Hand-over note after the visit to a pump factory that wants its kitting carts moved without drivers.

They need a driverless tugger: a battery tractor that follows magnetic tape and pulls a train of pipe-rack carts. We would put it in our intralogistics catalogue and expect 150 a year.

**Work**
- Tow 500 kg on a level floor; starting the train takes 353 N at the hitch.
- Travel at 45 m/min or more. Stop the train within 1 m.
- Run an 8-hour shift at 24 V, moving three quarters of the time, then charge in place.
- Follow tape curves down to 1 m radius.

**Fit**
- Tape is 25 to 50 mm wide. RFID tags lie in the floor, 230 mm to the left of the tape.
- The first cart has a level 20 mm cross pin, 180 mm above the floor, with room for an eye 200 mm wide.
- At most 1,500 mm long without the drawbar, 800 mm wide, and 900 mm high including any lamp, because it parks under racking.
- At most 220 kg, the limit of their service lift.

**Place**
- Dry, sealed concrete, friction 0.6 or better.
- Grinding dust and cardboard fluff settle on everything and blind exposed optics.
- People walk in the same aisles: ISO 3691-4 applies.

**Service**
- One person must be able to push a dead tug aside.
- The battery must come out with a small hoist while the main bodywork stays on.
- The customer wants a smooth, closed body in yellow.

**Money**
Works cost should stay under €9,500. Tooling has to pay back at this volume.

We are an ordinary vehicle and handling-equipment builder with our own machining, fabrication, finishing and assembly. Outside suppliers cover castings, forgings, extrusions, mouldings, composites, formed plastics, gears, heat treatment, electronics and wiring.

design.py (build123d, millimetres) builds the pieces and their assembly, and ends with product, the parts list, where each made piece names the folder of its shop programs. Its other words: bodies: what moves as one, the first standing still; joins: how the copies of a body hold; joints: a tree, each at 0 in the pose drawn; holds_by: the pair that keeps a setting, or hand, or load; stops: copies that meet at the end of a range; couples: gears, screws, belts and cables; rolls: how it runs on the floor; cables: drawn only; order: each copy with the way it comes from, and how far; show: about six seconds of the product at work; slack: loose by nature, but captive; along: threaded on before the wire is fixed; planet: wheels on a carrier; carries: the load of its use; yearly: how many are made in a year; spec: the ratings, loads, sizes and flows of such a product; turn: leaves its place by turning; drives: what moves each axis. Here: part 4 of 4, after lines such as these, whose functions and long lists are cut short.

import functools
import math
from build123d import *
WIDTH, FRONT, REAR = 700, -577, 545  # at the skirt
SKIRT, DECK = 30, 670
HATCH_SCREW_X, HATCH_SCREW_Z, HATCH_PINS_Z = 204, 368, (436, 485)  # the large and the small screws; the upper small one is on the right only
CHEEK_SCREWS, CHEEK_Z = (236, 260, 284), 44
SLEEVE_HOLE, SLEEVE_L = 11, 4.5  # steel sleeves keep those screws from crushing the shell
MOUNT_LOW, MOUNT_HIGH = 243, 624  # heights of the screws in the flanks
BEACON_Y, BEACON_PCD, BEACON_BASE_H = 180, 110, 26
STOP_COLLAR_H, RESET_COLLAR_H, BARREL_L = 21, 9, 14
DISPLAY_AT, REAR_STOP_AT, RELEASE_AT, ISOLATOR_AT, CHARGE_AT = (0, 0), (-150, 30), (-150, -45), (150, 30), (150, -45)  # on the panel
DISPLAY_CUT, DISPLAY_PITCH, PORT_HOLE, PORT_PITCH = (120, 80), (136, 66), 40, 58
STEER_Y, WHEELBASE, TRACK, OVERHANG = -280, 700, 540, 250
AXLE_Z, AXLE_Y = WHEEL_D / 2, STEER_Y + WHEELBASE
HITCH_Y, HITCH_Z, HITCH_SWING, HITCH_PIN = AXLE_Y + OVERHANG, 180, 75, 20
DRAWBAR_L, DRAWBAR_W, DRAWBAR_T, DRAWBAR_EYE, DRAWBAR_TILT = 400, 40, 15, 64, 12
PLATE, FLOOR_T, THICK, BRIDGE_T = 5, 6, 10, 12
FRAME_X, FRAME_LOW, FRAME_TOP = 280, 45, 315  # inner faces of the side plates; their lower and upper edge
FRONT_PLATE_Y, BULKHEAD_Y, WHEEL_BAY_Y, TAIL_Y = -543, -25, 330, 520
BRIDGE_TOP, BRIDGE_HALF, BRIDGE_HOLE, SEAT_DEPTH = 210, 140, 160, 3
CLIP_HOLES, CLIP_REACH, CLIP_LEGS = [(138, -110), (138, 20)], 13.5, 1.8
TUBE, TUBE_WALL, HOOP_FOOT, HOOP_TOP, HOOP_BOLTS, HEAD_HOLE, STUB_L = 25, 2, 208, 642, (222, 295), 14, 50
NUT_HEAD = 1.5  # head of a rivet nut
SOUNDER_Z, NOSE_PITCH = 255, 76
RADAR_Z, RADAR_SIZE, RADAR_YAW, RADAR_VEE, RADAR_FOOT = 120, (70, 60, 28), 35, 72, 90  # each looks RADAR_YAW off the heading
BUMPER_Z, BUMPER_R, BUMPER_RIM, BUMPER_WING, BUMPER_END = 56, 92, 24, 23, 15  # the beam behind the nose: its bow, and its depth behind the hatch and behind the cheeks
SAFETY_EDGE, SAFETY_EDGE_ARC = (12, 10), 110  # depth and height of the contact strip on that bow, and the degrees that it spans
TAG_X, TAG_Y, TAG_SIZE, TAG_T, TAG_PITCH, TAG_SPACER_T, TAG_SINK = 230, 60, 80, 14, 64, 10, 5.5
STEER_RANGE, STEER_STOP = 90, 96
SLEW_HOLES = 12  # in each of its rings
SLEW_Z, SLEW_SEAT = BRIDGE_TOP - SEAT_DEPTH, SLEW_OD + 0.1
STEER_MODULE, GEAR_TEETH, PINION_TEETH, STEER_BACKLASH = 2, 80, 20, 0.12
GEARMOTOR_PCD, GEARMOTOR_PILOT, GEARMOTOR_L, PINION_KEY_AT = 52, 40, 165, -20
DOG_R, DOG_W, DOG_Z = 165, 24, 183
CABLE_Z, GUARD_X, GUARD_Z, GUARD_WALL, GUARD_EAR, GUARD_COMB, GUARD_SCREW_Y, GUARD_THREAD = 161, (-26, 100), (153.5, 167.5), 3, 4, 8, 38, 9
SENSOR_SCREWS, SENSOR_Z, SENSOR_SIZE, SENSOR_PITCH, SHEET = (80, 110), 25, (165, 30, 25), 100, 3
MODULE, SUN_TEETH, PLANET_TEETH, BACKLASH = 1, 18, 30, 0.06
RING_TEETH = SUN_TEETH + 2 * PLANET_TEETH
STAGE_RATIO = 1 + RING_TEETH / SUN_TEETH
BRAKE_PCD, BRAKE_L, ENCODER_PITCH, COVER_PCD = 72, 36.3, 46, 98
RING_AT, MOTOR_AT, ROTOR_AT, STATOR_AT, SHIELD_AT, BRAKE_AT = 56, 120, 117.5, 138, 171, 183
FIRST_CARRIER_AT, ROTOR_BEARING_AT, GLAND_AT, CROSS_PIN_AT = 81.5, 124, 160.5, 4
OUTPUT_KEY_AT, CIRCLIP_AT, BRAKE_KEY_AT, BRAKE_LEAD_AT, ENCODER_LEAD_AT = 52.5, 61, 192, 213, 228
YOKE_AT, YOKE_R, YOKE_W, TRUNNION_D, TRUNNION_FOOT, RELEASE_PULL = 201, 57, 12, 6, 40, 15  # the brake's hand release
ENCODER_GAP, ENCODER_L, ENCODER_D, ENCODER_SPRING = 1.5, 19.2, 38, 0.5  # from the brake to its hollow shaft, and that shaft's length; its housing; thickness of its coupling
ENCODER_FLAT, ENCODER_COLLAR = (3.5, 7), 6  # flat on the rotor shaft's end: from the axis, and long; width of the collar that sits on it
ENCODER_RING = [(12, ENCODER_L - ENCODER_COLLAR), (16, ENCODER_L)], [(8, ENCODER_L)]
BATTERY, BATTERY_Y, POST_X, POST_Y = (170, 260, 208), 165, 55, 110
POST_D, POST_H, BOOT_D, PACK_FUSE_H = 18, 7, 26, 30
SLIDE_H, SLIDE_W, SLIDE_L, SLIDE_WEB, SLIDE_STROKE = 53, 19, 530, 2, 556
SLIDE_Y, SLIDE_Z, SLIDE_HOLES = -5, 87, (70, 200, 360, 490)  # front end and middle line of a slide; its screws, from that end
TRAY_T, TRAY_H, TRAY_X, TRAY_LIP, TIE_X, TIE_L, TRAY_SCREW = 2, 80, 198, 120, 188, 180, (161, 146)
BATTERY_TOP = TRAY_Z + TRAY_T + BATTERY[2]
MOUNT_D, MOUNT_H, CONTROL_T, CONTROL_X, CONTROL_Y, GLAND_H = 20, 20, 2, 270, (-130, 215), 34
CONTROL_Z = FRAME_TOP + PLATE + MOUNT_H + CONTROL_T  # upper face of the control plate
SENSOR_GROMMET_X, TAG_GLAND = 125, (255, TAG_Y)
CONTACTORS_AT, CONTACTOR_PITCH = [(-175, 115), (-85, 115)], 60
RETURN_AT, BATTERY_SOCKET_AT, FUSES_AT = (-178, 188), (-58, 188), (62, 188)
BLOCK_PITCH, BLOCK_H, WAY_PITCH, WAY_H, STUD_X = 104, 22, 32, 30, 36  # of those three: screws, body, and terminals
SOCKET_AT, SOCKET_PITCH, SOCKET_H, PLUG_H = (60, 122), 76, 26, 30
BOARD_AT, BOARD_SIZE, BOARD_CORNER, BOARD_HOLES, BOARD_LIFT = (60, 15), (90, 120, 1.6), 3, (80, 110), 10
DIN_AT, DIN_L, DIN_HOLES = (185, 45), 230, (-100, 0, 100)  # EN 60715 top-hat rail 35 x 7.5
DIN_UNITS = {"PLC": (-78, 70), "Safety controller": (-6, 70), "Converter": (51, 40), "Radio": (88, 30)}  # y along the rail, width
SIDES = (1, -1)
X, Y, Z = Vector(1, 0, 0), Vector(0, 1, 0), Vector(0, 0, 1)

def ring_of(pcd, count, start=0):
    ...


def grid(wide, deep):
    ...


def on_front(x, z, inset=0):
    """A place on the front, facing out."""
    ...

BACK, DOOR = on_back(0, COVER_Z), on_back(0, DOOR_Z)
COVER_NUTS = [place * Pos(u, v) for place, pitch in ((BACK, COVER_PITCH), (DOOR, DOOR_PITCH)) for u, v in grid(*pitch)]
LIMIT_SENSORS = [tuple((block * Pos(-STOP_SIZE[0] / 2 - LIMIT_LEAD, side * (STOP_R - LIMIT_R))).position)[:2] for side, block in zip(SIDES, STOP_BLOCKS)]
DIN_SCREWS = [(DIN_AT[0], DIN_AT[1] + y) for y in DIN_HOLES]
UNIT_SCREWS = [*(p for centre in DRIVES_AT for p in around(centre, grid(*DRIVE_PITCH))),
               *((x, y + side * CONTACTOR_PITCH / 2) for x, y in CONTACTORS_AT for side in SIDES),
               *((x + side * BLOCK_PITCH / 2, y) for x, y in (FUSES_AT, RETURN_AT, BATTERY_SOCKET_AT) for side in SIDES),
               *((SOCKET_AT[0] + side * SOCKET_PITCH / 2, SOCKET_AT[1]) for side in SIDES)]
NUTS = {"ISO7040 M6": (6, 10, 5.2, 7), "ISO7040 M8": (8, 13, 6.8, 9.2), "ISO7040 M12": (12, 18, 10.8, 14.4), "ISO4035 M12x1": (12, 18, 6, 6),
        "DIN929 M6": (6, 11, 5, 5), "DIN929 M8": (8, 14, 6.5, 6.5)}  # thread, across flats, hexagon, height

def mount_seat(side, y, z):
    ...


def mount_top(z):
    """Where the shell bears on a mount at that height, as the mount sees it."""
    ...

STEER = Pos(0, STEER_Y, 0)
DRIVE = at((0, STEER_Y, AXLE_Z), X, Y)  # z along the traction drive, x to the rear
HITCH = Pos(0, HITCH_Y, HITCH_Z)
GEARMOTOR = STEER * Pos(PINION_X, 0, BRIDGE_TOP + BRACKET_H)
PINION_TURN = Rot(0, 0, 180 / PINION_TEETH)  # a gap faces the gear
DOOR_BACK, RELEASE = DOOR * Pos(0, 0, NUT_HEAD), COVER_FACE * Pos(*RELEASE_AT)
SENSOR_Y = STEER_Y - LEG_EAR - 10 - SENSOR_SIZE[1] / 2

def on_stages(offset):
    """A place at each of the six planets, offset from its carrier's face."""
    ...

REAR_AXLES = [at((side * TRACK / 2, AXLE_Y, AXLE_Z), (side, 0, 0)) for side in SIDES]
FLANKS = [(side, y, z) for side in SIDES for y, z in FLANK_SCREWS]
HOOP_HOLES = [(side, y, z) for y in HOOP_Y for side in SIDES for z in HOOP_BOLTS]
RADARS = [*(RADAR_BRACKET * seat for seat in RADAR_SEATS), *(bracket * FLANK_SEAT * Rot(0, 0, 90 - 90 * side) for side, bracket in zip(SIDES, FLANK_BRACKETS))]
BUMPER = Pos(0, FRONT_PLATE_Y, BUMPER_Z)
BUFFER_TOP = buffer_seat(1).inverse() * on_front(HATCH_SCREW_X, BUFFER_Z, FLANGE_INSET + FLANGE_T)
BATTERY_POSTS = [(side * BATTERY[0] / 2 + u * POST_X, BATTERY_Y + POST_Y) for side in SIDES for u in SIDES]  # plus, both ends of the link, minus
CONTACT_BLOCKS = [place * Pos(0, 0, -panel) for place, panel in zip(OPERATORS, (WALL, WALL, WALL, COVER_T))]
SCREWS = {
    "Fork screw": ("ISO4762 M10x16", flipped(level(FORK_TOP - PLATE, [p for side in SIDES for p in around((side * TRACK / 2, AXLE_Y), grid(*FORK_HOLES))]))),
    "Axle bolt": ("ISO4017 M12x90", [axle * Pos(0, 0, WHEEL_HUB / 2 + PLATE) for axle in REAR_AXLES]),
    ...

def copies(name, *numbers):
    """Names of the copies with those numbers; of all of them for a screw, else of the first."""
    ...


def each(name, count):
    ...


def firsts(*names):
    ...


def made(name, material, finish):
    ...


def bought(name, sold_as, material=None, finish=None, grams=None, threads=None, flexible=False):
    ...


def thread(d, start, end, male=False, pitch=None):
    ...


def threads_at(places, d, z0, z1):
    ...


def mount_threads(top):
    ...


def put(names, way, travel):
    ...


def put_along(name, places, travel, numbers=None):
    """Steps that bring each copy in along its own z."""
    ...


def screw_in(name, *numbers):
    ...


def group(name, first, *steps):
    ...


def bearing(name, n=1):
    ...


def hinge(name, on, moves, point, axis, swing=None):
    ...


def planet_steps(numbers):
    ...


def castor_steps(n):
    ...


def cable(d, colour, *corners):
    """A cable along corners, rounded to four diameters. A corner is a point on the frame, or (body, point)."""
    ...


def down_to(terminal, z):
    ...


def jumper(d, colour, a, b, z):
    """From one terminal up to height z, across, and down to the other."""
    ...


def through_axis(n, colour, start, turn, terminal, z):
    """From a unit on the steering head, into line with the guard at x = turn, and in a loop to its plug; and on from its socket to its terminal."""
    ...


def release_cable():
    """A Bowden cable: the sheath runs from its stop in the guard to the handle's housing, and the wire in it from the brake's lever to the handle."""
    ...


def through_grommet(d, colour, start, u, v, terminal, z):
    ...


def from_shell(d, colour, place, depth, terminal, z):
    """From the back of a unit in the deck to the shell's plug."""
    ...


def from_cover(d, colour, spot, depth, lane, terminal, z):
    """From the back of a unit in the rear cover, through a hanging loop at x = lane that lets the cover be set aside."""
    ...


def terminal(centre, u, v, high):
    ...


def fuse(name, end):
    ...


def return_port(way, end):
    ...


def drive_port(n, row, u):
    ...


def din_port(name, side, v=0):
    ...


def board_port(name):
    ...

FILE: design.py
def pack_lead(colour, start, side):
    """From the pack's end up to its plug, well behind the control plate's edge."""
    (x, y, _), plug = start, terminal(BATTERY_SOCKET_AT, side * 12, 0, BLOCK_H + PLUG_H)
    return cable(8, colour, start, (x, y, 430), *down_to(plug, 430))


def post(n, high=POST_H):
    return *BATTERY_POSTS[n], BATTERY_TOP + high


def radar_port(n, u):
    return tuple((RADARS[n] * Pos(u, RADAR_SIZE[1] / 2, RADAR_SIZE[2] / 2)).position)


def safety_port(side, row, v):
    """Two rows of sockets along each upper edge."""
    return terminal(DIN_AT, side * (29 + 11 * row), DIN_UNITS["Safety controller"][0] + v, 60)


def from_socket(d, u, terminal, z):
    start = (SOCKET_AT[0] + u, SOCKET_AT[1] - 20, CONTROL_Z + 12)
    return cable(d, "grey", start, (start[0], start[1] - 17, start[2]), (start[0], start[1] - 17, z), *down_to(terminal, z))


def from_drive(station, radius):
    return [(station, STEER_Y + radius, AXLE_Z), (station, STEER_Y + (120 if station == GLAND_AT else 80), AXLE_Z), (station, STEER_Y + (120 if station == GLAND_AT else 80), CABLE_Z)]


def over_side_plate(n, u):
    """From a flank's radar up, until it clears the side plate."""
    x, y, z = radar_port(n, u)
    return [(x, y, z), (x, y, 235)]


def along_bridge(u, v=0):
    x, z = CLIP_HOLES[0][0] - CLIP_REACH + u, BRIDGE_TOP + 8 + v
    return [(x, FRONT_PLATE_Y + 50, z), (x, STEER_Y + CLIP_HOLES[1][1] + 35, z)]


STEEL, PAINTED, GEAR_STEEL, CASE_STEEL = "mild steel S235", "dark grey paint", "alloy steel 42CrMo4", "case-hardening steel 16MnCr5"
YELLOW, PLUG_TOP = "#f2cc05 paint", SOCKET_H + PLUG_H
FRAME_PLATES = ["Floor plate", "Side plate", "Front plate", "Bulkhead", "Bridge", "Hitch plate", "Tail post", "Skirt rail", "Bumper beam", "Wheel plate", "Mount lug", "Left corner bracket",
                "Right corner bracket", "Mount stub", "Tray rail", "Hoop post", "Hoop beam"]
SLEWING = f"crossed roller slewing bearing RU148, 90 x 210 x 25, sealed, {SLEW_HOLES} counterbored holes for M8 in each ring"
STEERING_MOTOR = "brushless servo gearmotor 24 V 50 W, 3000 rpm, planetary gearbox 75:1, 8.4 N m, multi-turn absolute safety encoder PL d"
TRACTION_MOTOR = "frameless torque motor 70 x 18, bore 40, 1.25 N m, wound for 24 V and 3000 rpm, 19 A, Hall sensors"
BRAKE = "spring-applied brake 4 N m, 24 V 20 W, bore 11, 87 x 36.3, with hand release"
REAR_WHEEL = "polyurethane wheel 150 x 50, bore 20, ball-bearing, cast iron, 600 kg"
DRIVE_WHEEL = "antistatic polyurethane drive wheel 150 x 50 on a dished iron centre, pilot 40, 6 holes M8"
NEEDLES = "drawn cup needle bearing HK0810, 8 x 12 x 10"
MOTOR_BEARING = "deep groove ball bearing 6805, 25 x 37 x 7, sealed, radial clearance C3"
ENCODER = "optical safety encoder 38 mm with its own bearings and a spring-plate coupling, D-shaped hollow shaft 8, two separate channels of 1024 pulses, PL d, IP65, 5 V"
SLIDE = f"telescopic ball slide {SLIDE_H} x {SLIDE_W} x {SLIDE_L}, stroke {SLIDE_STROKE}, 120 kg a pair, with end stops, a lock when out and a disconnect catch"
HITCH_BEARING = "spherical plain bearing GEH 20, 20 x 42 x 25, maintenance-free"
RELEASE_PULLER = "twist-lock T-handle for a Bowden cable, stroke 15, with a monitoring contact"
CHARGING = "keyed charging socket, 2 shrouded poles 50 A and a pilot contact, with a spring lid"
MOTOR_PLUG, SIGNAL_PLUG = "keyed hybrid connector M23, 30 A and 6 signal poles", "keyed round connector M12, 8 poles 2 A"
STOP_BUTTON = "emergency stop button 22 mm, 32 mm head, twist release"
BARREL = [thread(22, (0, 0, -BARREL_L), (0, 0, 0), male=True, pitch=1.5)]
BATTERY_PLUG = "keyed, latching battery connector, 2 poles 80 A"
BEACON = "amber flashing beacon, LED, 24 V 6 W, base 140"
P_CLIP = "P-clip 12 mm, band 12 wide, rubber-lined steel, M5"
SCREW_FINISH = {"Flank screw": "blackened steel", "Small hatch screw": "blackened steel", **dict.fromkeys(("Cheek screw", "Hatch screw", "Cover screw", "Panel screw", "Hitch plate screw"), "zinc steel")}
PLANETS = range(1, 7)
TRACTION_RATIO, STEER_RATIO = STAGE_RATIO**2, GEAR_TEETH / PINION_TEETH
BACK_WAY = BACK.z_axis.direction
EDGE_LEAD = [tuple((BUMPER * Rot(0, 0, SAFETY_EDGE_ARC / 2) * Pos(u, -BUMPER_R - SAFETY_EDGE[0] / 2, SAFETY_EDGE[1] / 2)).position) for u in (0, 14)]  # out of the edge's end
RELEASE_RATIO = math.degrees(1 / (CABLE_Z - AXLE_Z))  # degrees of the yoke for each mm of cable

product = {
    "name": "Tugger AGV",
    "yearly": 150,
    "pieces": {
        **made("Shell", "ABS", YELLOW), **made("Left flank", "ABS", YELLOW), **made("Right flank", "ABS", YELLOW), **made("Hatch", "ABS", YELLOW),
        **made("Rear cover", STEEL, YELLOW), **made("Battery door", "steel DC01", YELLOW),
        **{key: value for name in FRAME_PLATES for key, value in made(name, STEEL, PAINTED).items()},
        **made("Hatch flange", STEEL, YELLOW), **made("Hatch ledge", STEEL, YELLOW), **made("Hatch sill", "aluminium 6063-T6", YELLOW), **made("Radar bracket", STEEL, "zinc steel"), **made("Flank bracket", STEEL, "zinc steel"),
        **made("Tip pad", "acetal (POM)", "black plastic"), **made("Drawer pad", "acetal (POM)", "black plastic"), **made("Tag spacer", "acetal (POM)", "black plastic"),
        **made("Fork plate", STEEL, "zinc steel"), **made("Fork leg", STEEL, "zinc steel"), **made("Axle tube", "steel C45", "zinc steel"),
        **made("Clevis plate", "structural steel S355", "zinc steel"), **made("Clevis jaw", "structural steel S355", "zinc steel"), **made("Hitch stop", STEEL, "zinc steel"),
        **made("Drawbar", "structural steel S355", PAINTED), **made("Cross tube", STEEL, PAINTED), **made("Jaw boss", "structural steel S355", "zinc steel"), **made("Drop pin", "steel C45", "zinc steel"),
        **made("Carrier hub", "structural steel S355", "blue paint"), **made("Carrier leg", "structural steel S355", "blue paint"), **made("Steering dog", STEEL, "blue paint"),
        **made("Steering gear", GEAR_STEEL, "blackened steel"), **made("Steering pinion", GEAR_STEEL, "blackened steel"),
        **made("Motor bracket", STEEL, "zinc steel"), **made("Stop block", "steel C45", "zinc steel"), **made("Sensor bracket", "aluminium 5052-H32", "aluminium"),
        **made("Output shaft", GEAR_STEEL, "blackened steel"), **made("Bearing housing", "steel C45", "blackened steel"),
        **made("Inner spacer", "steel C45", "steel"), **made("Outer spacer", "steel C45", "steel"),
        **made("Output carrier", GEAR_STEEL, "steel"), **made("First carrier", GEAR_STEEL, "steel"), **made("Ring gear", GEAR_STEEL, "blackened steel"),
        **made("Sun gear", CASE_STEEL, "steel"), **made("Planet gear", CASE_STEEL, "steel"), **made("Planet pin", CASE_STEEL, "steel"),
        **made("Motor housing", "aluminium 6061-T6", "aluminium"), **made("Rotor shaft", "steel C45", "steel"), **made("End shield", "steel C45", "blackened steel"),
        **made("Brake cover", "PA12", "black plastic"), **made("Cable guard", "PA12", "black plastic"),
        **made("Cover gasket", "rubber NBR", "black rubber"), **made("Lead seal", "rubber NBR", "black rubber"), **made("Trunnion seal", "rubber NBR", "black rubber"),
        **made("Battery tray", "steel DC01", PAINTED), **made("Battery drawer", STEEL, PAINTED), **made("Battery clamp", STEEL, PAINTED),
        **made("Control plate", "galvanised steel DX51D", "zinc steel"), **made("Interface board", "FR4", "green"),

        **{key: value for name, (standard, _) in SCREWS.items() for key, value in bought(name, standard, finish=SCREW_FINISH.get(name)).items()},
        **bought("Tie rod", f"ROD M6x{TIE_L}"), **bought("Encoder set screw", "ISO4026 M3x4"), **bought("Hoop nut", "ISO7040 M8"), **bought("Axle nut", "ISO7040 M12"),
        **bought("Clevis nut", "ISO7040 M12"), **bought("Lug nut", "ISO7040 M6"), **bought("Limit sensor nut", "ISO4035 M12x1"),
        **bought("Tie rod nut", "lifting eye nut DIN 582 M6, 75 kg", "steel", "zinc steel", 45, threads_at([(0, 0)], 6, 0, 8.5)),
        **bought("Skirt foam", "self-adhesive EPDM foam strip 20 x 6", "foam", "black rubber", 14),
        **bought("Beacon washer", "ISO7089 M5"), **bought("Brake washer", "ISO7089 M4"), **bought("Bracket washer", "ISO7089 M6"), **bought("Pinion washer", "extra large washer ISO 7094 M5, 5.5 x 18 x 2", "steel", "zinc steel", 3.6),
        **bought("Flank washer", "large washer DIN 9021 M6, 6.4 x 18 x 1.6", "steel", "blackened steel", 3),
        **bought("Hatch washer", "large washer DIN 9021 M6, 6.4 x 18 x 1.6, stainless", "stainless steel 304", "stainless steel", 3),
        **bought("Mount nut", "steel rivet nut M6 x 15.5 for a 2 mm wall, as set", "zinc steel", "zinc steel", 4, threads_at([(0, 0)], 6, -4, NUT_HEAD - 12)),
        **bought("Cover nut", "steel rivet nut M6 x 18 for a 4 mm wall, as set", "zinc steel", "zinc steel", 4.7, threads_at([(0, 0)], 6, -6, NUT_HEAD - 14)),
        **bought("Cheek nut", "hexagon weld nut DIN 929 M8", STEEL, PAINTED, 6, threads_at([(0, 0)], 8, 0, NUTS["DIN929 M8"][3])),
        **bought("Hatch nut", "hexagon weld nut DIN 929 M6", STEEL, YELLOW, 3, threads_at([(0, 0)], 6, 0, NUTS["DIN929 M6"][3])),
        **bought("Cheek sleeve", f"compression limiter for M8, 8.2 x 10 x {SLEEVE_L}", "zinc steel", "zinc steel", 0.9),
        **bought("Tray nut", "CLINCH M6"), **bought("Drawer nut", "CLINCH M6"), **bought("Clinch nut", "CLINCH M4"), **bought("Board standoff", f"STANDOFF M3x{BOARD_LIFT}"),
        **bought("Lower shell mount", "rubber buffer mount 20 x 30 M6, stud 18 mm and tapped hole", "rubber NR", "black rubber", 24, mount_threads(mount_top(MOUNT_LOW))),
        **bought("Upper shell mount", "rubber buffer mount 20 x 20 M6, stud 18 mm and tapped hole", "rubber NR", "black rubber", 20, mount_threads(mount_top(MOUNT_HIGH))),
        **bought("Control mount", "rubber buffer mount 20 x 20 M6, 70 Shore, stud 18 mm and tapped hole", "rubber NR", "black rubber", 20, mount_threads(Pos(0, 0, MOUNT_H))),
        **bought("Hatch buffer", "rubber buffer 20 x 15 M6, 70 Shore, stud 18 mm", "rubber NR", "black rubber", 14, mount_threads(BUFFER_TOP)[:1]),
        **bought("Slide outer", SLIDE, "zinc steel", "zinc steel", 1250), **bought("Slide inner", SLIDE, "zinc steel", "zinc steel", 480),
        **bought("Rear wheel", REAR_WHEEL, "cast iron", "grey paint", 1779), **bought("Rear tread", REAR_WHEEL, "polyurethane", "red", 264),
        **bought("Rear wheel bearings", REAR_WHEEL, "bearing steel", "steel", 246),
        **bought("Drive wheel", DRIVE_WHEEL, "cast iron", "grey paint", 1850), **bought("Drive tread", DRIVE_WHEEL, "polyurethane", "red", 264),
        **bought("Hitch ball", HITCH_BEARING, "bearing steel", "steel", 90), **bought("Hitch race", HITCH_BEARING, "steel, lined with PTFE fabric", "steel", 60), **bought("Pin washer", "ISO7089 M20"),
        **bought("Pin clip", "R-clip 4 mm, for 16 to 20 mm pin, DIN11024, zinc-plated", "spring steel", "zinc steel", 18.19, flexible=True),
        **bought("Slewing outer ring", SLEWING, "bearing steel", "steel", 2900), **bought("Slewing inner ring", SLEWING, "bearing steel", "steel", 2000),
        **bought("Steering gearmotor", STEERING_MOTOR, "steel and aluminium", "black paint", 2100, threads_at(ring_of(GEARMOTOR_PCD, 4, 45), 5, 0, 10)),
        **bought("Gearmotor shaft", STEERING_MOTOR, "steel C45", "steel", 90, threads_at([(0, 0)], 5, -30.5, -16.5)),
        **bought("Pinion key", "parallel key DIN6885 A 5 x 5 x 16, steel C45", "steel C45", "steel", 2.9),
        **bought("Output key", "parallel key DIN6885 A 6 x 6 x 16, steel C45", "steel C45", "steel", 4.1),
        **bought("Brake key", "parallel key DIN6885 A 4 x 4 x 16, steel C45", "steel C45", "steel", 1.9),
        **bought("Cross pin", "spring pin ISO 8752 4 x 18", "spring steel", "blackened steel", 1),
        **bought("Cable entry plate", "split round cable entry plate for a 50 hole, 5 cables, with strain relief", "rubber EPDM", "black rubber", 35),
        **bought("Limit sensor", "inductive proximity sensor M12 x 1, flush, 24 V, range 4 mm", "brass", "nickel", 30, [thread(12, (0, 0, 0), (0, 0, 45), male=True, pitch=1)]),
        **bought("Cable clip", P_CLIP, "zinc steel", "zinc steel", 5.9), **bought("Clip liner", P_CLIP, "rubber", "black rubber", 1.3, flexible=True),
        **bought("Tape sensor", "magnetic guide sensor 165 mm, 24 V 0.1 A, CAN", "aluminium", "black paint", 250, threads_at([(side * SENSOR_PITCH / 2, 0) for side in SIDES], 4, 0, -9)),
        **bought("Shaft seal", "rotary shaft seal 30 x 47 x 7, type A, nbr", "rubber NBR", "black rubber", 16), **bought("O-ring", "ORING 81x1.5"),
        **bought("Bore circlip", "bore circlip DIN 472 47 x 1.75, groove 49.5 x 1.85", "spring steel", "blackened steel", 6.5),
        **bought("Shaft circlip", "shaft circlip DIN 471 22 x 1.2, groove 21 x 1.3", "spring steel", "blackened steel", 1.5),
        **bought("Brake circlip", "shaft circlip DIN 471 11 x 1, groove 10.5 x 1.1", "spring steel", "blackened steel", 0.4),
        **{f"{name} {ring}": {"bought": f"BEARING {size}"} for ring in ("inner", "outer")
           for name, size in (("Output bearing", 6005), ("Rear motor bearing", 6002))},
        **bought("Front motor bearing inner", MOTOR_BEARING, "bearing steel 100Cr6", "steel", 7), **bought("Front motor bearing outer", MOTOR_BEARING, "bearing steel 100Cr6", "steel", 15),
        **bought("Wave washer", "wave spring washer for bearing 6201, 31.6 x 26.4 x 0.4, 50 N", "spring steel", "steel", 0.744, flexible=True),
        **bought("Needle cup", NEEDLES, "case-hardened sheet steel", "steel", 1.7), **bought("Needle cage", NEEDLES, "bearing steel 100Cr6", "steel", 1.4),
        **bought("Traction stator", TRACTION_MOTOR, "laminated silicon steel", "steel", 160), **bought("Traction windings", TRACTION_MOTOR, "copper, potted", "copper", 100),
        **bought("Traction rotor", TRACTION_MOTOR, "steel ring with neodymium magnets", "nickel", 112),
        **bought("Brake", BRAKE, STEEL, "zinc steel", 820, threads_at(ring_of(ENCODER_PITCH, 2, 90), 3, BRAKE_L, BRAKE_L - 7)),
        **bought("Brake yoke", BRAKE, STEEL, "zinc steel", 75),
        **bought("Release housing", RELEASE_PULLER, "zinc", "zinc steel", 90, BARREL), **bought("Release handle", RELEASE_PULLER, "steel and PA6", "red plastic", 45),
        **bought("Release nut", "panel nut M22 x 1.5", "brass", "nickel", 10, [thread(22, (0, 0, 0), (0, 0, 5), pitch=1.5)]),
        **bought("Brake disc", BRAKE, "steel hub, aluminium disc with linings", "black", 80),
        **bought("Encoder", ENCODER, "aluminium", "black paint", 40),
        **bought("Encoder ring", ENCODER, "stainless steel 304", "stainless steel", 13, [thread(3, *((r, 0, ENCODER_L - ENCODER_COLLAR / 2) for r in (ENCODER_RING[0][1][0] / 2, ENCODER_FLAT[0])))]),
        **bought("Motor gland", "GLAND M16"), **bought("Signal gland", "GLAND M12"), **bought("Floor gland", "GLAND M12"),
        **bought("Motor socket", MOTOR_PLUG, "brass", "nickel", 45, [thread(20, (0, 0, 0), (0, 0, -8), male=True, pitch=1.5)]), **bought("Motor plug", MOTOR_PLUG, "brass", "nickel", 70),
        **bought("Signal socket", SIGNAL_PLUG, "brass", "nickel", 15, [thread(12, (0, 0, 0), (0, 0, -8), male=True, pitch=1.5)]), **bought("Signal plug", SIGNAL_PLUG, "PA6", "black plastic", 18),
        **bought("Motor socket nut", "gland lock nut M20 x 1.5", "brass", "nickel", 9, [thread(20, (0, 0, 0), (0, 0, 5), pitch=1.5)]),
        **bought("Signal gland nut", "gland lock nut M12 x 1.5", "brass", "nickel", 4, [thread(12, (0, 0, 0), (0, 0, 5), pitch=1.5)]),
        **bought("Sensor grommet", "rubber grommet for a 25 mm hole, 25 x 19, 2 mm panel", "rubber", "black rubber", 3, flexible=True),
        **bought("Safety radar", "safety radar sensor 24 GHz, PL d, 24 V 2 W, 110 x 30 degrees, switched fields to 4 m", "PBT-GF30", "black plastic", 180),
        **bought("Safety edge", "self-adhesive miniature safety edge 12 x 10, 190 long, switches at 25 N, 8k2 end resistor, PL d", "rubber EPDM", "black rubber", 20),
        **bought("Sounder", "electronic sounder 24 V 3 W", "ABS", "grey plastic", 90), **bought("Tag reader", "RFID tag reader 24 V 2 W", "PBT-GF30", "blue plastic", 180),
        **bought("Battery", "sealed lead traction battery 12 V 75 Ah at the 5 h rate, deep-cycle, 260 x 170 x 215", "lead in an ABS case", "grey plastic", 25500,
                 threads_at([(side * POST_X, POST_Y) for side in SIDES], 6, BATTERY[2] + POST_H, BATTERY[2] + POST_H - 12)),
        **bought("Pack fuse", "insulated battery terminal fuse 80 A, 58 V, breaks 10 kA, M6", "PBT-GF30 V0", "red plastic", 45, [thread(6, (0, 0, 0), (0, 0, -9), male=True)]),
        **bought("Post boot", "push-on battery terminal boot for an 18 mm post", "rubber EPDM", "black rubber", 6, flexible=True),
        **bought("Motor drive", "brushless servo drive 24 V, 25 A, 50 A peak, CAN, safe torque off, own precharge", "aluminium", "blue paint", 450),
        **bought("Contactor", "DC contactor 100 A with a mirror contact, coil 24 V 4 W", "PBT-GF30", "black plastic", 200),
        **bought("Fuse block", "fuse block, 3 separate ways: main fuse 50 A, charging fuse 30 A, logic fuse 7.5 A", "PBT-GF30 V0", "red plastic", 140),
        **bought("Return block", "busbar block 100 A, 3 ways", "PBT-GF30 V0", "black plastic", 150),
        **bought("Battery socket", BATTERY_PLUG, "PC", "grey plastic", 110), **bought("Battery plug", BATTERY_PLUG, "PC", "grey plastic", 60),
        **bought("Shell socket", "keyed rectangular connector, 24 poles 10 A", "zinc", "grey paint", 90), **bought("Shell plug", "keyed rectangular connector, 24 poles 10 A", "zinc", "grey paint", 110),
        **bought("Mounting rail", f"top-hat rail EN 60715 35 x 7.5 x {DIN_L}", "zinc steel", "zinc steel", 80),
        **bought("PLC", "rail PLC 24 V 6 W, CAN and Ethernet", "PC", "grey plastic", 320), **bought("Safety controller", "rail safety controller 24 V 6 W, category 3, with a monitor for two encoders", "PC", "yellow plastic", 420),
        **bought("Converter", "rail DC/DC converter 18-36 V to 24 V, 120 W", "PC", "white plastic", 480), **bought("Radio", "rail WLAN client 24 V 3 W", "PC", "blue plastic", 170),
        **bought("Beacon base", BEACON, "ABS", "#2c2824 plastic", 230, threads_at(ring_of(BEACON_PCD, 3, 90), 5, 0, 12)),
        **bought("Beacon lens", BEACON, "PC", "#e8500f plastic", 170),
        **bought("Stop button", STOP_BUTTON, "PA6", "yellow plastic", 16, BARREL), **bought("Stop button head", STOP_BUTTON, "PA6", "red plastic", 9),
        **bought("Reset button", "industrial push button 22 mm, momentary, raised", "PA6", "black plastic", 12, BARREL),
        **bought("Reset button cap", "industrial push button 22 mm, momentary, raised", "PA6", "red plastic", 3),
        **bought("Key switch", "panel key switch 22 mm, 2 positions, maintained", "zinc", "chrome", 45, BARREL),
        **bought("Contact block", "fixing collar with two contact blocks, 24 V 10 A", "PA6", "grey plastic", 32, [thread(22, (0, 0, 0), (0, 0, -BARREL_L), pitch=1.5)]),
        **bought("Display", "touch display 4.3 inch, 24 V 4 W", "PC", "black plastic", 300, threads_at(grid(*DISPLAY_PITCH), 4, 0, -9)),
        **bought("Isolator", "battery changeover switch 100 A, drive - off - charge, break before make", "PA6", "red plastic", 170, threads_at([(side * PORT_PITCH / 2, 0) for side in SIDES], 4, 0, -10)),
        **bought("Charging socket", CHARGING, "PC", "grey plastic", 90, threads_at([(side * PORT_PITCH / 2, 0) for side in SIDES], 4, 0, -10)),
        **bought("Charging lid", CHARGING, "PC", "grey plastic", 5),
    },

    # The rear wheels' bearings stay whole with their axles, and the needle cages with their pins
    "bodies": {
        "frame": ["Floor plate-1"],
        "steering head": [*firsts("Slewing inner ring", "Carrier hub", "Carrier leg", "Steering dog", "Cable guard", "Guard screw", "Steering gear", "Gear screw", "Cable entry plate", "Sensor bracket", "Tape sensor",
                                  "Sensor bracket screw", "Tape sensor screw", "Bearing housing", "Leg screw", "Shaft seal", "Bore circlip", "Outer spacer", "Ring gear", "Motor housing",
                                  "Traction stator", "Traction windings", "Front motor bearing outer", "Rear motor bearing outer", "Wave washer", "End shield", "Gearbox screw", "Tie screw", "Brake", "Brake screw",
                                  "Encoder", "Encoder screw", "Cover gasket", "Lead seal", "Trunnion seal", "Brake cover", "Brake cover screw", "Motor gland"), *each("Output bearing outer", 2), *each("O-ring", 2), *each("Brake washer", 3)],
        "steering pinion": firsts("Gearmotor shaft", "Pinion key", "Steering pinion", "Pinion washer", "Pinion screw"),
        "drive wheel": [*firsts("Drive wheel", "Drive tread", "Wheel screw", "Output shaft", "Inner spacer", "Output key", "Output carrier", "Shaft circlip"),
                        *each("Output bearing inner", 2), *copies("Planet pin", 4, 5, 6), *copies("Needle cage", 4, 5, 6)],
        "first carrier": ["First carrier-1", "Sun gear-2", "Cross pin-2", *each("Planet pin", 3), *each("Needle cage", 3)],
        "rotor": firsts("Rotor shaft", "Traction rotor", "Sun gear", "Cross pin", "Front motor bearing inner", "Rear motor bearing inner", "Brake key", "Brake disc", "Brake circlip", "Encoder ring", "Encoder set screw"),
        **{f"planet {n}": [f"Planet gear-{n}", f"Needle cup-{n}"] for n in PLANETS},
        "left rear wheel": ["Rear wheel-1", "Rear tread-1"],
        "right rear wheel": ["Rear wheel-2", "Rear tread-2"],
        "drawbar": firsts("Drawbar", "Cross tube", "Hitch race"),
        "release handle": ["Release handle-1"],
        "brake yoke": ["Brake yoke-1"],
    },
    "joins": [
        # MIG fillet welds
        *([a, f"Side plate-{n}", "weld"] for n in (1, 2) for a in (*firsts("Floor plate", "Front plate", "Bulkhead", "Bridge"), *copies("Mount lug", n, n + 2),
                                                                  *(f"{name}-{n}" for name in ("Wheel plate", "Mount stub", "Tail post", "Skirt rail")))),
        *([f"{a}-{n}", b, "weld"] for n in (1, 2) for a, b in (("Tray rail", "Floor plate-1"), ("Tray rail", "Bulkhead-1"), ("Tray rail", f"Tail post-{n}"), ("Tray rail", f"Wheel plate-{n}"),
                                                              ("Tail post", "Floor plate-1"), ("Tail post", f"Wheel plate-{n}"), ("Jaw boss", f"Clevis jaw-{n}"),
                                                              ("Clevis jaw", "Clevis plate-1"), ("Hitch stop", "Clevis jaw-1"), ("Hitch stop", "Clevis jaw-2"))),
        ["Bulkhead-1", "Floor plate-1", "weld"], ["Cross tube-1", "Drawbar-1", "weld"], ["Bumper beam-1", "Front plate-1", "weld"],
        ["Left corner bracket-1", "Side plate-1", "weld"], ["Right corner bracket-1", "Side plate-2", "weld"],
        *([f"Hoop post-{n}", f"Hoop beam-{(n + 1) // 2}", "weld"] for n in (1, 2, 3, 4)),
        *([f"Fork leg-{n}", f"Fork plate-{(n + 1) // 2}", "weld"] for n in (1, 2, 3, 4)),
        ["Carrier leg-1", "Carrier hub-1", "weld"], ["Steering dog-1", "Carrier hub-1", "weld"],
        # Projection welds
        *([f"Cheek nut-{n}", "Left corner bracket-1" if n < 4 else "Right corner bracket-1", "weld"] for n in range(1, 7)),
        *([f"Hatch nut-{n}", f"Hatch flange-{n}", "weld"] for n in (1, 2)),
        # Hot-gas welds with ABS rod, from both sides, in the bending form
        ["Left flank-1", "Shell-1", "weld"], ["Right flank-1", "Shell-1", "weld"],
        # A tough methacrylate adhesive; its bond line of 0.5 is drawn thinner
        *([strip, "Shell-1", "glue"] for strip in (*each("Hatch flange", 2), "Hatch ledge-1")), *([sill, "Hatch-1", "glue"] for sill in each("Hatch sill", 2)),
        *([f"Skirt foam-{n}", f"Skirt rail-{n}", "glue"] for n in (1, 2)), ["Safety edge-1", "Bumper beam-1", "glue"],
        # Retaining compound; the suns' torque goes through their cross pins
        ["Traction stator-1", "Motor housing-1", "glue"], ["Traction rotor-1", "Rotor shaft-1", "glue"],
        ["Sun gear-1", "Rotor shaft-1", "glue"], ["Sun gear-2", "First carrier-1", "glue"],
        *([f"Mount nut-{n}", tube, "crimp"] for n, tube in enumerate([t for k in (1, 2) for t in (f"Mount stub-{k}", f"Hoop post-{k}", f"Hoop post-{k + 2}", f"Hoop post-{k + 2}")], 1)),
        *([nut, "Shell-1", "crimp"] for nut in each("Cover nut", len(COVER_NUTS))),
        *([f"Post boot-{n}", "Battery-1" if n < 2 else "Battery-2", "press"] for n in (1, 2, 3)),
        # Self-clinching nuts and the seal bite or are sold tight; they are drawn at the size of their holes
        *([nut, "Battery tray-1", "press"] for nut in each("Tray nut", 2)), *([nut, "Battery drawer-1", "press"] for nut in each("Drawer nut", 2 * len(SLIDE_HOLES) + 2)),
        *([nut, "Control plate-1", "press"] for nut in each("Clinch nut", len(UNIT_SCREWS + DIN_SCREWS)) + each("Board standoff", 4)),
        *([f"{name}-1", "Mounting rail-1", "snap"] for name in DIN_UNITS),
        ["Bore circlip-1", "Bearing housing-1", "snap"], ["Shaft circlip-1", "Output shaft-1", "snap"], ["Brake circlip-1", "Rotor shaft-1", "snap"],
        *([f"Needle cup-{n}", f"Planet gear-{n}", "press"] for n in PLANETS),
        *([f"Planet pin-{n}", "First carrier-1" if n < 4 else "Output carrier-1", "press"] for n in PLANETS),
        *([f"{a}-{n}", b, "press"] for n in (1, 2) for a, b in (("Output bearing inner", "Output shaft-1"), ("Output bearing outer", "Bearing housing-1"), ("Cross pin", f"Sun gear-{n}"))),
        *([f"{a}-1", f"{b}-1", "press"] for a, b in (("Front motor bearing inner", "Rotor shaft"), ("Rear motor bearing inner", "Rotor shaft"), ("Front motor bearing outer", "Motor housing"),
                                                    ("Shaft seal", "Bearing housing"), ("Output carrier", "Output shaft"), ("Hitch race", "Drawbar"), ("Cable entry plate", "Steering gear"))),
    ],
    "joints": [
        # The dog covers a limit sensor at 92 degrees and meets a stop block at 96
        hinge("steering", "frame", "steering head", STEER.position + Z * SLEW_Z, Z, STEER_RANGE),
        hinge("traction", "steering head", "drive wheel", DRIVE.position, X),
        hinge("left rear wheel", "frame", "left rear wheel", REAR_AXLES[0].position, X),
        hinge("right rear wheel", "frame", "right rear wheel", REAR_AXLES[1].position, X),
        # The drawbar swings freely on its ball. It lies level while the first cart holds it, and sinks onto the lower jaw when uncoupled
        {**hinge("hitch", "frame", "drawbar", HITCH.position, Z), "type": "ball", "slack": True, "holds_by": "load",
         "range": {"tilt": [-DRAWBAR_TILT, DRAWBAR_TILT], "lean": [-DRAWBAR_TILT, DRAWBAR_TILT], "turn": [-HITCH_SWING, HITCH_SWING]}},
        # Pulled and twisted, the handle holds the brake off without power, so that one person can push the tug; the brake's springs draw it back
        {"name": "brake release", "type": "slide", "on": "frame", "moves": "release handle", "at": list(RELEASE.position), "axis": list(BACK_WAY),
         "range": [0, RELEASE_PULL], "holds_by": firsts("Release handle", "Release housing")},
        {**hinge("brake yoke", "steering head", "brake yoke", DRIVE.position + X * YOKE_AT, -Y), "range": [0, RELEASE_PULL * RELEASE_RATIO]},
        hinge("steering pinion", "frame", "steering pinion", GEARMOTOR.position, Z),
        hinge("first carrier", "steering head", "first carrier", DRIVE.position + X * FIRST_CARRIER_AT, X),
        hinge("traction rotor", "steering head", "rotor", DRIVE.position + X * STATOR_AT, X),
        *(hinge(f"planet {n}", "first carrier" if n < 4 else "drive wheel", f"planet {n}", place.position, X) for n, place in enumerate(on_stages(7), 1)),
    ],
    "stops": [{"joint": "hitch.turn", "at": side * HITCH_SWING, "between": ["Drawbar-1", f"Hitch stop-{n}"]} for n, side in enumerate(SIDES, 1)],
    "couples": [
        {"follows": "steering pinion", "drive": "steering", "ratio": -STEER_RATIO, "between": ["Steering pinion-1", "Steering gear-1"]},
        {"follows": "brake yoke", "drive": "brake release", "ratio": RELEASE_RATIO, "cable": True},
        {"follows": "first carrier", "drive": "traction", "ratio": STAGE_RATIO, "between": ["Sun gear-2", "Planet gear-4"], "planet": True},
        {"follows": "traction rotor", "drive": "first carrier", "ratio": STAGE_RATIO, "between": ["Sun gear-1", "Planet gear-1"], "planet": True},
        *({"follows": f"planet {n}", "drive": "first carrier" if n < 4 else "traction", "ratio": -RING_TEETH / PLANET_TEETH, "between": [f"Planet gear-{n}", "Ring gear-1"], "planet": True} for n in PLANETS),
    ],
    "rolls": {"along": [0, -1, 0], "wheels": [["traction", "Drive tread-1"], ["left rear wheel", "Rear tread-1"], ["right rear wheel", "Rear tread-2"]]},
    "drives": [
        # 8.4 N m x 4 x 0.9; 3,000 rpm / 300
        {"joint": "steering", "by": ["Steering gearmotor-1", "Gearmotor shaft-1"], "rated": 30, "peak": 60, "speed": 60, "brake": False},
        # 1.25 N m x 28.4 x 0.9, which is 427 N at the tread; 3,000 rpm / 28.4, which is 49.7 m/min
        {"joint": "traction", "by": ["Traction stator-1", "Traction rotor-1"], "rated": 32, "peak": 64, "speed": round(3000 * 6 / TRACTION_RATIO), "brake": True},
    ],
    # Battery rail, 24 V 75 Ah: batteries, pack fuse 80 A on the plus post, battery plug, main fuse 50 A, isolator at "drive", contactors 1 and 2 in series,
    # both motor drives; back by the return block (10 mm2).
    #   traction motor, 19 A and 38 A peak, and its Hall sensors: drive 1, 9 mm hybrid cable; the Hall signals are looped on to the safety controller, 4 mm cable.
    #   Its encoder: safety controller and on to drive 1, 6 mm cable.
    #   steering gearmotor, 3 A and 7 A peak: drive 2, 6 mm cable. Its absolute encoder: safety controller and on to drive 2, 5 mm cable.
    # Charging rail, 25 A: isolator at "charge", charging fuse 30 A, charging socket, return block (6 mm2). The socket is dead at "drive" and "off", and the drives at "charge".
    # Logic rail, 24 V 5 A: isolator at "drive", logic fuse 7.5 A, converter, interface board; from there PLC, safety controller, radio and, with the CAN line, the drives' logic.
    #   brake 0.83 A, beacon 0.25 A, sounder 0.13 A: the board's three low-side switches, commanded by the PLC. No plug of the board fits another's socket.
    #   The brake gets 24 V for 0.3 s to open, and is then held by pulses of half duty at 500 Hz (0.42 A, 5 W), which keeps it and the encoder cool under their cover.
    #   tape sensor, tag reader, both limit sensors, display and key switch: PLC.
    #   the four radars on one chain, the safety edge, both stop buttons, reset button, the charging socket's pilot, the release handle's contact and the contactors' mirror contacts: safety controller.
    # Stop chain, two channels, stop category 1: drive 1 brakes the train at 0.6 m/s2 (280 N, 0.7 m from full speed) while it still steers, and the safety controller
    # watches that ramp on the encoder. At standstill, or at once if the ramp fails, it takes the torque off both drives and opens its two contacts in the brake's feed;
    # after a stop button it drops both contactors too. The safety edge, and a speed that differs between encoder and Hall sensors, close the brake at once.
    # The nose's radars see to 90 degrees off the heading and the flanks' from 65 to 175. The safety controller picks their fields by speed and steering angle, and holds the wheel
    # to 0.3 m/s beyond 30 degrees of steering. It allows no start with a charger in or the brake released, and at each key-on has drive 1 pull against the closed brake.
    # Each button's lead ends on the contact block behind it. Lugs, cable ties and the units' own plugs are left off
    "cables": [
        jumper(8, "black", post(2), post(1), BATTERY_TOP + 54),
        pack_lead("red", post(0, PACK_FUSE_H + 1), 1), pack_lead("black", post(3), -1),
        jumper(8, "red", terminal(BATTERY_SOCKET_AT, STUD_X, 0, WAY_H), fuse("main", "in"), 400),
        jumper(8, "black", terminal(BATTERY_SOCKET_AT, -STUD_X, 0, WAY_H), return_port(1, 1), 400),
        from_cover(8, "red", (ISOLATOR_AT[0] - 14, ISOLATOR_AT[1]), 40, -90, fuse("main", "out"), 460),
        from_cover(8, "red", (ISOLATOR_AT[0] + 14, ISOLATOR_AT[1]), 40, -230, terminal(CONTACTORS_AT[0], -13, 0, 58), 470),
        from_cover(7, "red", (ISOLATOR_AT[0], ISOLATOR_AT[1]), 40, -105, fuse("charging", "in"), 485),
        from_cover(7, "red", (CHARGE_AT[0] - 10, CHARGE_AT[1]), 40, -145, fuse("charging", "out"), 445),
        from_cover(7, "black", (CHARGE_AT[0] + 10, CHARGE_AT[1]), 40, -200, return_port(-1, 1), 430),
        from_cover(4, "yellow", (CHARGE_AT[0], CHARGE_AT[1] - 12), 40, -170, safety_port(1, 0, 28), 535),
        jumper(8, "red", terminal(CONTACTORS_AT[0], 13, 0, 58), terminal(CONTACTORS_AT[1], -13, 0, 58), 435),
        *(jumper(8, "red", terminal(CONTACTORS_AT[1], 13, 0, 58), drive_port(n, "supply", -16), 435 + 12 * n) for n in (0, 1)),
        *(jumper(8, "black", return_port(1 - n, -1), drive_port(n, "supply", 16), 480 + 10 * n) for n in (0, 1)),
        jumper(5, "red", terminal(CONTACTORS_AT[0], -13, 4, 58), fuse("logic", "in"), 500),
        jumper(4, "red", fuse("logic", "out"), din_port("Converter", -1, 12), 425),
        jumper(4, "black", return_port(-1, -1), din_port("Converter", -1, 2), 455),
        jumper(5, "grey", din_port("Converter", -1, -10), board_port("supply"), 435),
        jumper(5, "grey", board_port("logic"), din_port("PLC", -1, 28), 445),
        jumper(4, "grey", din_port("PLC", 1, 28), safety_port(1, 1, -14), 425),
        jumper(4, "green", din_port("PLC", 1, 18), din_port("Radio", 1, 0), 440),
        jumper(5, "grey", din_port("PLC", -1, 18), board_port("commands"), 430),
        jumper(5, "yellow", safety_port(-1, 1, -28), board_port("enable"), 455),
        *(jumper(4, "yellow", safety_port(-1, 1, 16 - 8 * n), terminal(CONTACTORS_AT[n], 0, -15, 58), 462 - 6 * n) for n in (0, 1)),
        jumper(4, "yellow", safety_port(-1, 0, 22), terminal(CONTACTORS_AT[1], 3, 15, 58), 468),
        jumper(4, "yellow", terminal(CONTACTORS_AT[1], -3, 15, 58), terminal(CONTACTORS_AT[0], 0, 15, 58), 420),
        *(jumper(4, "yellow", safety_port(-1, 0, 12 - 8 * n), drive_port(n, "signals", 10), 492 + 6 * n) for n in (0, 1)),
        *(jumper(5, "green", safety_port(-1, 0, -6 - 8 * n), drive_port(n, "signals", 0), 505 + 7 * n) for n in (0, 1)),
        jumper(4, "green", safety_port(-1, 1, -19), drive_port(0, "signals", -10), 520),
        jumper(4, "purple", din_port("PLC", -1, 9), drive_port(0, "signals", 20), 470),
        jumper(4, "purple", drive_port(0, "signals", -20), drive_port(1, "signals", 20), 410),
        *through_axis(0, "orange", from_drive(GLAND_AT, 33), 135, drive_port(0, "motor", -10), 450),
        *through_axis(1, "grey", from_drive(BRAKE_LEAD_AT, 43.5), 143, board_port("brake"), 425),
        *through_axis(2, "green", from_drive(ENCODER_LEAD_AT, 19), 150, safety_port(-1, 1, -10), 480),
        *through_axis(3, "black", [(SENSOR_SIZE[0] / 2, SENSOR_Y, SENSOR_Z + 12), (115, SENSOR_Y, SENSOR_Z + 12), (130, SENSOR_Y + 30, CABLE_Z)], 130, din_port("PLC", -1, -9), 440),
        *release_cable(),
        jumper(6, "orange", tuple((GEARMOTOR * Pos(-10, 0, GEARMOTOR_L)).position), drive_port(1, "motor", 0), 475),
        jumper(5, "green", tuple((GEARMOTOR * Pos(10, 0, GEARMOTOR_L)).position), safety_port(-1, 0, -24), 545),
        cable(5, "black", *over_side_plate(2, -8), *over_side_plate(3, 8)[::-1]),
        cable(5, "black", *over_side_plate(3, 25), (-120, FRONT_PLATE_Y + 20, 215), *down_to(radar_port(1, -22), 200)),
        jumper(5, "black", radar_port(1, 22), radar_port(0, -22), 172),
        through_grommet(4, "yellow", [*EDGE_LEAD, (140, FRONT_PLATE_Y - 14, 110), (140, FRONT_PLATE_Y + 25, 110), *along_bridge(0, 3.8)], 0, 0, safety_port(1, 0, -7), 485),
        through_grommet(5, "black", [*down_to(radar_port(0, 22), 200)[::-1], (100, FRONT_PLATE_Y + 5, 205), *along_bridge(2.7)], 1, -1, safety_port(1, 0, -20), 465),
        through_grommet(5, "grey", [(20, FRONT_PLATE_Y - 18, SOUNDER_Z - 20), (45, FRONT_PLATE_Y - 18, 218), (85, FRONT_PLATE_Y - 5, 218), *along_bridge(-2.7)], -1, -1, board_port("sounder"), 412),
        *(through_grommet(4, "black", [(x, STEER_Y + y, DOG_Z + THICK + 47), (x, STEER_Y + y, 290), (100, STEER_Y + 45, 330)], 2 * n - 1, 1, din_port("PLC", -1, -28 + 9 * n), 424 - 6 * n) for n, (x, y) in enumerate(LIMIT_SENSORS)),
        cable(5, "black", (TAG_X, TAG_Y, FRAME_LOW - TAG_SPACER_T), (TAG_X, TAG_Y, 120), (*TAG_GLAND, 280), (*TAG_GLAND, 430), *down_to(din_port("PLC", 1, 0), 430)),
        from_shell(6, "grey", Pos(0, BEACON_Y, DECK), 0, terminal(SOCKET_AT, -20, -8, PLUG_TOP), 500),
        *(from_shell(5, "grey" if n else "yellow", block, 42, terminal(SOCKET_AT, u, v, PLUG_TOP), 520) for n, (block, (u, v)) in enumerate(zip(CONTACT_BLOCKS, ((20, -8), (0, -8), (-20, 8))))),
        from_cover(5, "yellow", REAR_STOP_AT, 42, 215, safety_port(1, 1, 14), 450),
        from_cover(4, "yellow", (RELEASE_AT[0] - 6, RELEASE_AT[1]), 58.5, 185, safety_port(1, 0, 6), 475),
        from_cover(5, "grey", DISPLAY_AT, 30, 30, din_port("PLC", 1, -14), 510),
        from_socket(4, -22, board_port("beacon"), 400),
        from_socket(4, 0, din_port("PLC", -1, 0), 475),
        from_socket(4, 22, safety_port(-1, 1, 28), 425),
    ],
    "order": [
        *(group(f"{hand} corner", f"{hand} corner bracket-1", put(copies("Cheek nut", n, n + 1, n + 2), -on_front(0, CHEEK_Z).z_axis.direction, 15)) for hand, n in (("Left", 1), ("Right", 4))),
        group("frame", "Floor plate-1", put(each("Tray rail", 2), Z, 40), put("Bulkhead-1", -Y, 40), put("Side plate-1", X, 30),
              put(firsts("Bridge", "Front plate"), -X, 30), put("Side plate-2", -X, 30), put("Wheel plate-1", X, 140), put("Wheel plate-2", -X, 140), put(each("Tail post", 2), Y, 30),
              put("Skirt rail-1", X, 30), put("Skirt rail-2", -X, 30), put("Bumper beam-1", -Y, 30),
              put(each("Mount lug", 4), Z, 30), put("Mount stub-1", X, 30), put("Mount stub-2", -X, 30), put("@Left corner", -Y, 110), put("@Right corner", -Y, 110)),
        {"put": ["@frame"]}, put("Skirt foam-1", X, 15), put("Skirt foam-2", -X, 15), put("Safety edge-1", -Y, 20), put(each("Hatch buffer", 2), -Y, 25),
        put("Slide outer-1", -X, 30), put("Slide outer-2", X, 30), *screw_in("Slide screw"),
        *castor_steps(1), *castor_steps(2), *screw_in("Fork screw"),
        put(each("Tip pad", 2), -Z, 40), *screw_in("Pad screw"),
        put(firsts("Slewing outer ring", "Slewing inner ring"), Z, 40), *screw_in("Slewing ring screw"), put(each("Stop block", 2), -Z, 160), *screw_in("Stop block screw"),
        group("first stage", "First carrier-1", put("Sun gear-2", -X, 20), put("Cross pin-2", Y, 25), *planet_steps((1, 2, 3))),
        group("rotor", "Rotor shaft-1", put("Sun gear-1", -X, 20), put("Cross pin-1", Y, 25), put("Traction rotor-1", X, 100), put(bearing("Rear motor bearing"), X, 70)),
        group("end shield", "End shield-1", put("Wave washer-1", -X, 15)),
        group("motor", "Motor housing-1", put("Motor gland-1", Y, 15), put("O-ring-2", -X, 10), put(bearing("Front motor bearing"), X, 60), put(firsts("Traction stator", "Traction windings"), X, 50),
              put("@rotor", X, 85), put("@end shield", X, 65)),
        group("carrier", "Carrier hub-1", put("Carrier leg-1", -Z, 20), put("Steering dog-1", -X, 20)),
        group("brake cover", "Brake cover-1", put(firsts("Lead seal", "Trunnion seal"), -X, 55)),
        group("tape sensor", "Sensor bracket-1", put("Tape sensor-1", -Z, 20), *screw_in("Tape sensor screw")),
        # The reducer is packed with grease for life before the motor closes it
        group("drive unit", "Bearing housing-1", put(bearing("Output bearing", 2), -X, 50), put(firsts("Inner spacer", "Outer spacer"), -X, 40), put(bearing("Output bearing", 1), -X, 30),
              put("Bore circlip-1", -X, 15), put("Shaft seal-1", -X, 15), put("Output shaft-1", -X, 75), {"put": ["Output key-1"], "path": [[0, 6, 0], [30, 0, 0]]},
              put("Output carrier-1", X, 30), put("Shaft circlip-1", X, 15), *planet_steps((4, 5, 6)), put("O-ring-1", X, 30), put("Ring gear-1", X, 40), *screw_in("Gearbox screw"), put("@first stage", X, 75),
              put("@motor", X, 40), *screw_in("Tie screw"), put("Cover gasket-1", X, 70), put("Brake key-1", Y, 15), put("Brake disc-1", X, 60), put("Brake circlip-1", X, 45), put(firsts("Brake", "Brake yoke"), X, 60),
              put(each("Brake washer", 3), X, 10), *screw_in("Brake screw"), put(firsts("Encoder", "Encoder ring"), X, 25), *screw_in("Encoder screw"),
              put("Encoder set screw-1", Y, 20), put("@brake cover", X, 65), *screw_in("Brake cover screw"),
              put("@carrier", -X, 110), *screw_in("Leg screw"), put(firsts("Drive wheel", "Drive tread"), -X, 55), *screw_in("Wheel screw"),
              put("@tape sensor", -Y, 20), *screw_in("Sensor bracket screw"),
              # The leads are threaded over the tread and up the hub, plug first, and then the guard goes in under them
              {"put": ["Cable guard-1"], "path": [[80, 0, 0], [0, -150, 0]]}, *screw_in("Guard screw")),
        put("@drive unit", -Z, 200), put("Steering gear-1", Z, 30), *screw_in("Gear screw"), put("Cable entry plate-1", Z, 20),
        group("steering motor", firsts("Steering gearmotor", "Gearmotor shaft"), put("Motor bracket-1", -Z, 40), *screw_in("Gearmotor screw"),
              {"put": ["Pinion key-1"], "path": [list((PINION_TURN * Pos(6, 0, 0)).position), [0, 0, -60]]}, put("Steering pinion-1", -Z, 60), put("Pinion washer-1", -Z, 35), *screw_in("Pinion screw")),
        put("@steering motor", Z, 60), put(each("Bracket washer", 4), Z, 10), *screw_in("Bracket screw"),
        put(each("Limit sensor", 2), Z, 25), put(each("Limit sensor nut", 2), Z, 40),
        *(put([f"Cable clip-{n}", f"Clip liner-{n}"], Z, 25) for n in (1, 2)), *screw_in("Clip screw"),
        group("radars", "Radar bracket-1", *put_along("Safety radar", RADARS, 20, (1, 2)), *screw_in("Radar screw", 1, 2, 3, 4)), put("@radars", -Y, 30), put("Sounder-1", -Y, 30), *screw_in("Nose unit screw"),
        *(step for n, side in enumerate(SIDES, 1) for step in (group(f"flank radar {n}", f"Flank bracket-{n}", *put_along("Safety radar", RADARS, 20, [n + 2]), *screw_in("Radar screw", 2 * n + 3, 2 * n + 4)),
                                                               put(f"@flank radar {n}", X * side, 40))), *screw_in("Flank bracket screw"),
        put("Tag spacer-1", -Z, 20), put("Tag reader-1", -Z, 20), *screw_in("Tag reader screw"), put("Floor gland-1", Z, 15),
        group("controls", "Control plate-1", put(each("Clinch nut", len(UNIT_SCREWS + DIN_SCREWS)), -Z, 10), put(each("Board standoff", 4), -Z, 15),
              put("Motor socket-1", -Y, 15), put(each("Signal socket", 3), -Y, 15), put("Motor socket nut-1", Y, 12), put(each("Signal gland nut", 3), Y, 12),
              put("Sensor grommet-1", -Y, 10), put("Signal gland-1", Z, 15), put("Signal gland nut-4", -Z, 12),
              put([*each("Motor drive", 2), *each("Contactor", 2), *firsts("Fuse block", "Return block", "Battery socket", "Shell socket", "Mounting rail", "Interface board")], Z, 30),
              *screw_in("Unit screw"), *screw_in("Rail screw"), *screw_in("Board screw"), put(firsts(*DIN_UNITS), Z, 20)),
        put(each("Control mount", 4), Z, 25), *({"put": copies("Lug nut", n, n + 2), "path": [[0, 0, -20], [-side * 60, 0, 0], [0, 0, 200]]} for n, side in enumerate(SIDES, 1)),
        put("@controls", Z, 60), *screw_in("Control plate screw"), put(["Motor plug-1", *each("Signal plug", 3)], -Y, 20),
        *(step for n in (1, 2) for step in (group(f"hoop {n}", f"Hoop beam-{n}", put(copies("Hoop post", 2 * n - 1, 2 * n), -Z, 30)), put(f"@hoop {n}", Z, 300))),
        *put_along("Hoop screw", SCREWS["Hoop screw"][1], 55), *({"put": [f"Hoop nut-{n}"], "path": [[-side * 20, 0, 0], [0, -40, 0], [0, 0, HOOP_TOP - z + 20]]} for n, (side, _, z) in enumerate(HOOP_HOLES, 1)),
        *put_along("Mount nut", [mount_seat(*p) for p in FLANKS], 20),
        *(put(copies(name, 2 * n + 1, 2 * n + 2), X * side, 25) for name in ("Lower shell mount", "Upper shell mount") for n, side in enumerate(SIDES)),
        *(group(f"flange {n}", f"Hatch flange-{n}", put(f"Hatch nut-{n}", -on_front(0, HATCH_SCREW_Z).z_axis.direction, 15)) for n in (1, 2)),
        group("shell", "Shell-1", put("Left flank-1", X, 20), put("Right flank-1", -X, 20), *(put(strip, (0, 1, -1), 40) for strip in ("@flange 1", "@flange 2", "Hatch ledge-1")),
              put(each("Cover nut", len(COVER_NUTS)), BACK_WAY, 20), put(firsts("Beacon base", "Beacon lens"), Z, 20),
              put(each("Beacon washer", 3), -Z, 10), *screw_in("Beacon screw"),
              put(firsts("Stop button", "Stop button head"), Z, 20), put(firsts("Reset button", "Reset button cap"), Z, 20), put("Key switch-1", Z, 20), put(each("Contact block", 3), -Z, 20)),
        put("@shell", Z, 700), *put_along("Flank washer", SCREWS["Flank screw"][1], 10), *screw_in("Flank screw"),
        *put_along("Cheek sleeve", SCREWS["Cheek screw"][1], 10), *screw_in("Cheek screw"),
        group("hatch", "Hatch-1", put(each("Hatch sill", 2), -Z, 30)),
        put("@hatch", -Y, 100), *put_along("Hatch washer", SCREWS["Hatch screw"][1], 10), *screw_in("Hatch screw"), *screw_in("Small hatch screw"),
        {"put": ["Shell plug-1"], "path": [[0, 0, 35], [0, 480, 0]]},  # by hand, through the opening in the back
        group("rear cover", "Rear cover-1", put(firsts("Display", "Isolator", "Charging socket", "Charging lid"), -BACK_WAY, 35), *screw_in("Panel screw"),
              put(["Stop button-2", "Stop button head-2"], BACK_WAY, 20), put("Contact block-4", -BACK_WAY, 20),
              put(firsts("Release housing", "Release handle"), BACK_WAY, 70), put("Release nut-1", -BACK_WAY, 70)),
        put("@rear cover", BACK_WAY, 70), *screw_in("Cover screw", 1, 2, 3, 4),
        group("battery pack", "Battery tray-1", put(each("Tray nut", 2), -Z, 10), put("Battery-1", Z, 80), put("Battery-2", Z, 80), put(each("Tie rod", 2), Z, 25),
              put("Battery clamp-1", Z, 45), put(each("Tie rod nut", 2), Z, 20), put(each("Post boot", 3), Z, 20), put("Pack fuse-1", Z, 20)),
        *(group(f"jaw {n}", f"Clevis jaw-{n}", put(f"Jaw boss-{n}", Z * side, 15)) for n, side in enumerate(SIDES, 1)),
        group("clevis", "Clevis plate-1", put("@jaw 1", Y, 30), put("@jaw 2", Y, 30), put(each("Hitch stop", 2), Z, 75)),
        group("hitch", "Hitch plate-1", put("@clevis", Y, 30), *screw_in("Clevis screw"), put(each("Clevis nut", 4), -Y, 30),
              put(each("Drawer pad", 2), Y, 30), *screw_in("Drawer pad screw")),
        # The pack is lowered into the open drawer and pushed in, as it is in service; shell and wired panel stay on
        group("drawer", "Battery drawer-1", put(copies("Drawer nut", 1, 2, 3, 4), -X, 10), put(copies("Drawer nut", 5, 6, 7, 8), X, 10), put(copies("Drawer nut", 9, 10), -Z, 10),
              put("Slide inner-1", X, 20), put("Slide inner-2", -X, 20), *screw_in("Drawer screw"), put("@hitch", Y, 20), *screw_in("Drawer front screw"),
              put("@battery pack", Z, 100), *screw_in("Tray screw")),
        put("@drawer", Y, SLIDE_STROKE), *screw_in("Hitch plate screw"),
        {"put": ["Battery plug-1"], "path": [[0, 0, 35], [0, 150, 0], [0, 0, -60], [0, 260, 0]]}, put("Battery door-1", BACK_WAY, 20), *screw_in("Cover screw", 5, 6, 7, 8),
        group("bar", "Drawbar-1", put("Cross tube-1", Y, 20)), group("drawbar", "@bar", put(firsts("Hitch race", "Hitch ball"), Z, 30)),
        put("@drawbar", Y, 70), put("Drop pin-1", Z, 80), put("Pin washer-1", -Z, 25), put("Pin clip-1", -X, 50),
    ],
    "show": [
        {"move": {"roll": 700}, "seconds": 1.5},
        {"move": {"steering": 60, "hitch.turn": 35, "roll": 1000}, "seconds": 1.5},
        {"move": {"steering": -60, "hitch.turn": -35, "roll": 1400}, "seconds": 2},
        {"move": {"steering": 0, "hitch.turn": 0, "roll": 1850}, "seconds": 1.5},
    ],
    "carries": [{"on": ["Drawbar-1"], "newtons": 353, "way": [0, 1, 0]}],  # starting pull of a train of 500 kg
    "spec": {
        "size": [WIDTH, None, 807],
        "grams": 175000,
        # 500 W is the draw at the rated pull. Towing 500 kg on the level takes 215 W and standing 54 W, so a shift that travels three quarters of the time takes 58 Ah;
        # the traction blocks give 80 Ah at that rate, 64 of them down to 80% of discharge
        "volts": 24, "watts": 500, "run_hours": 8,
        "loads": [{"joint": "traction", "newton_metres": 64}, {"joint": "steering", "newton_metres": 60}],
    },
}
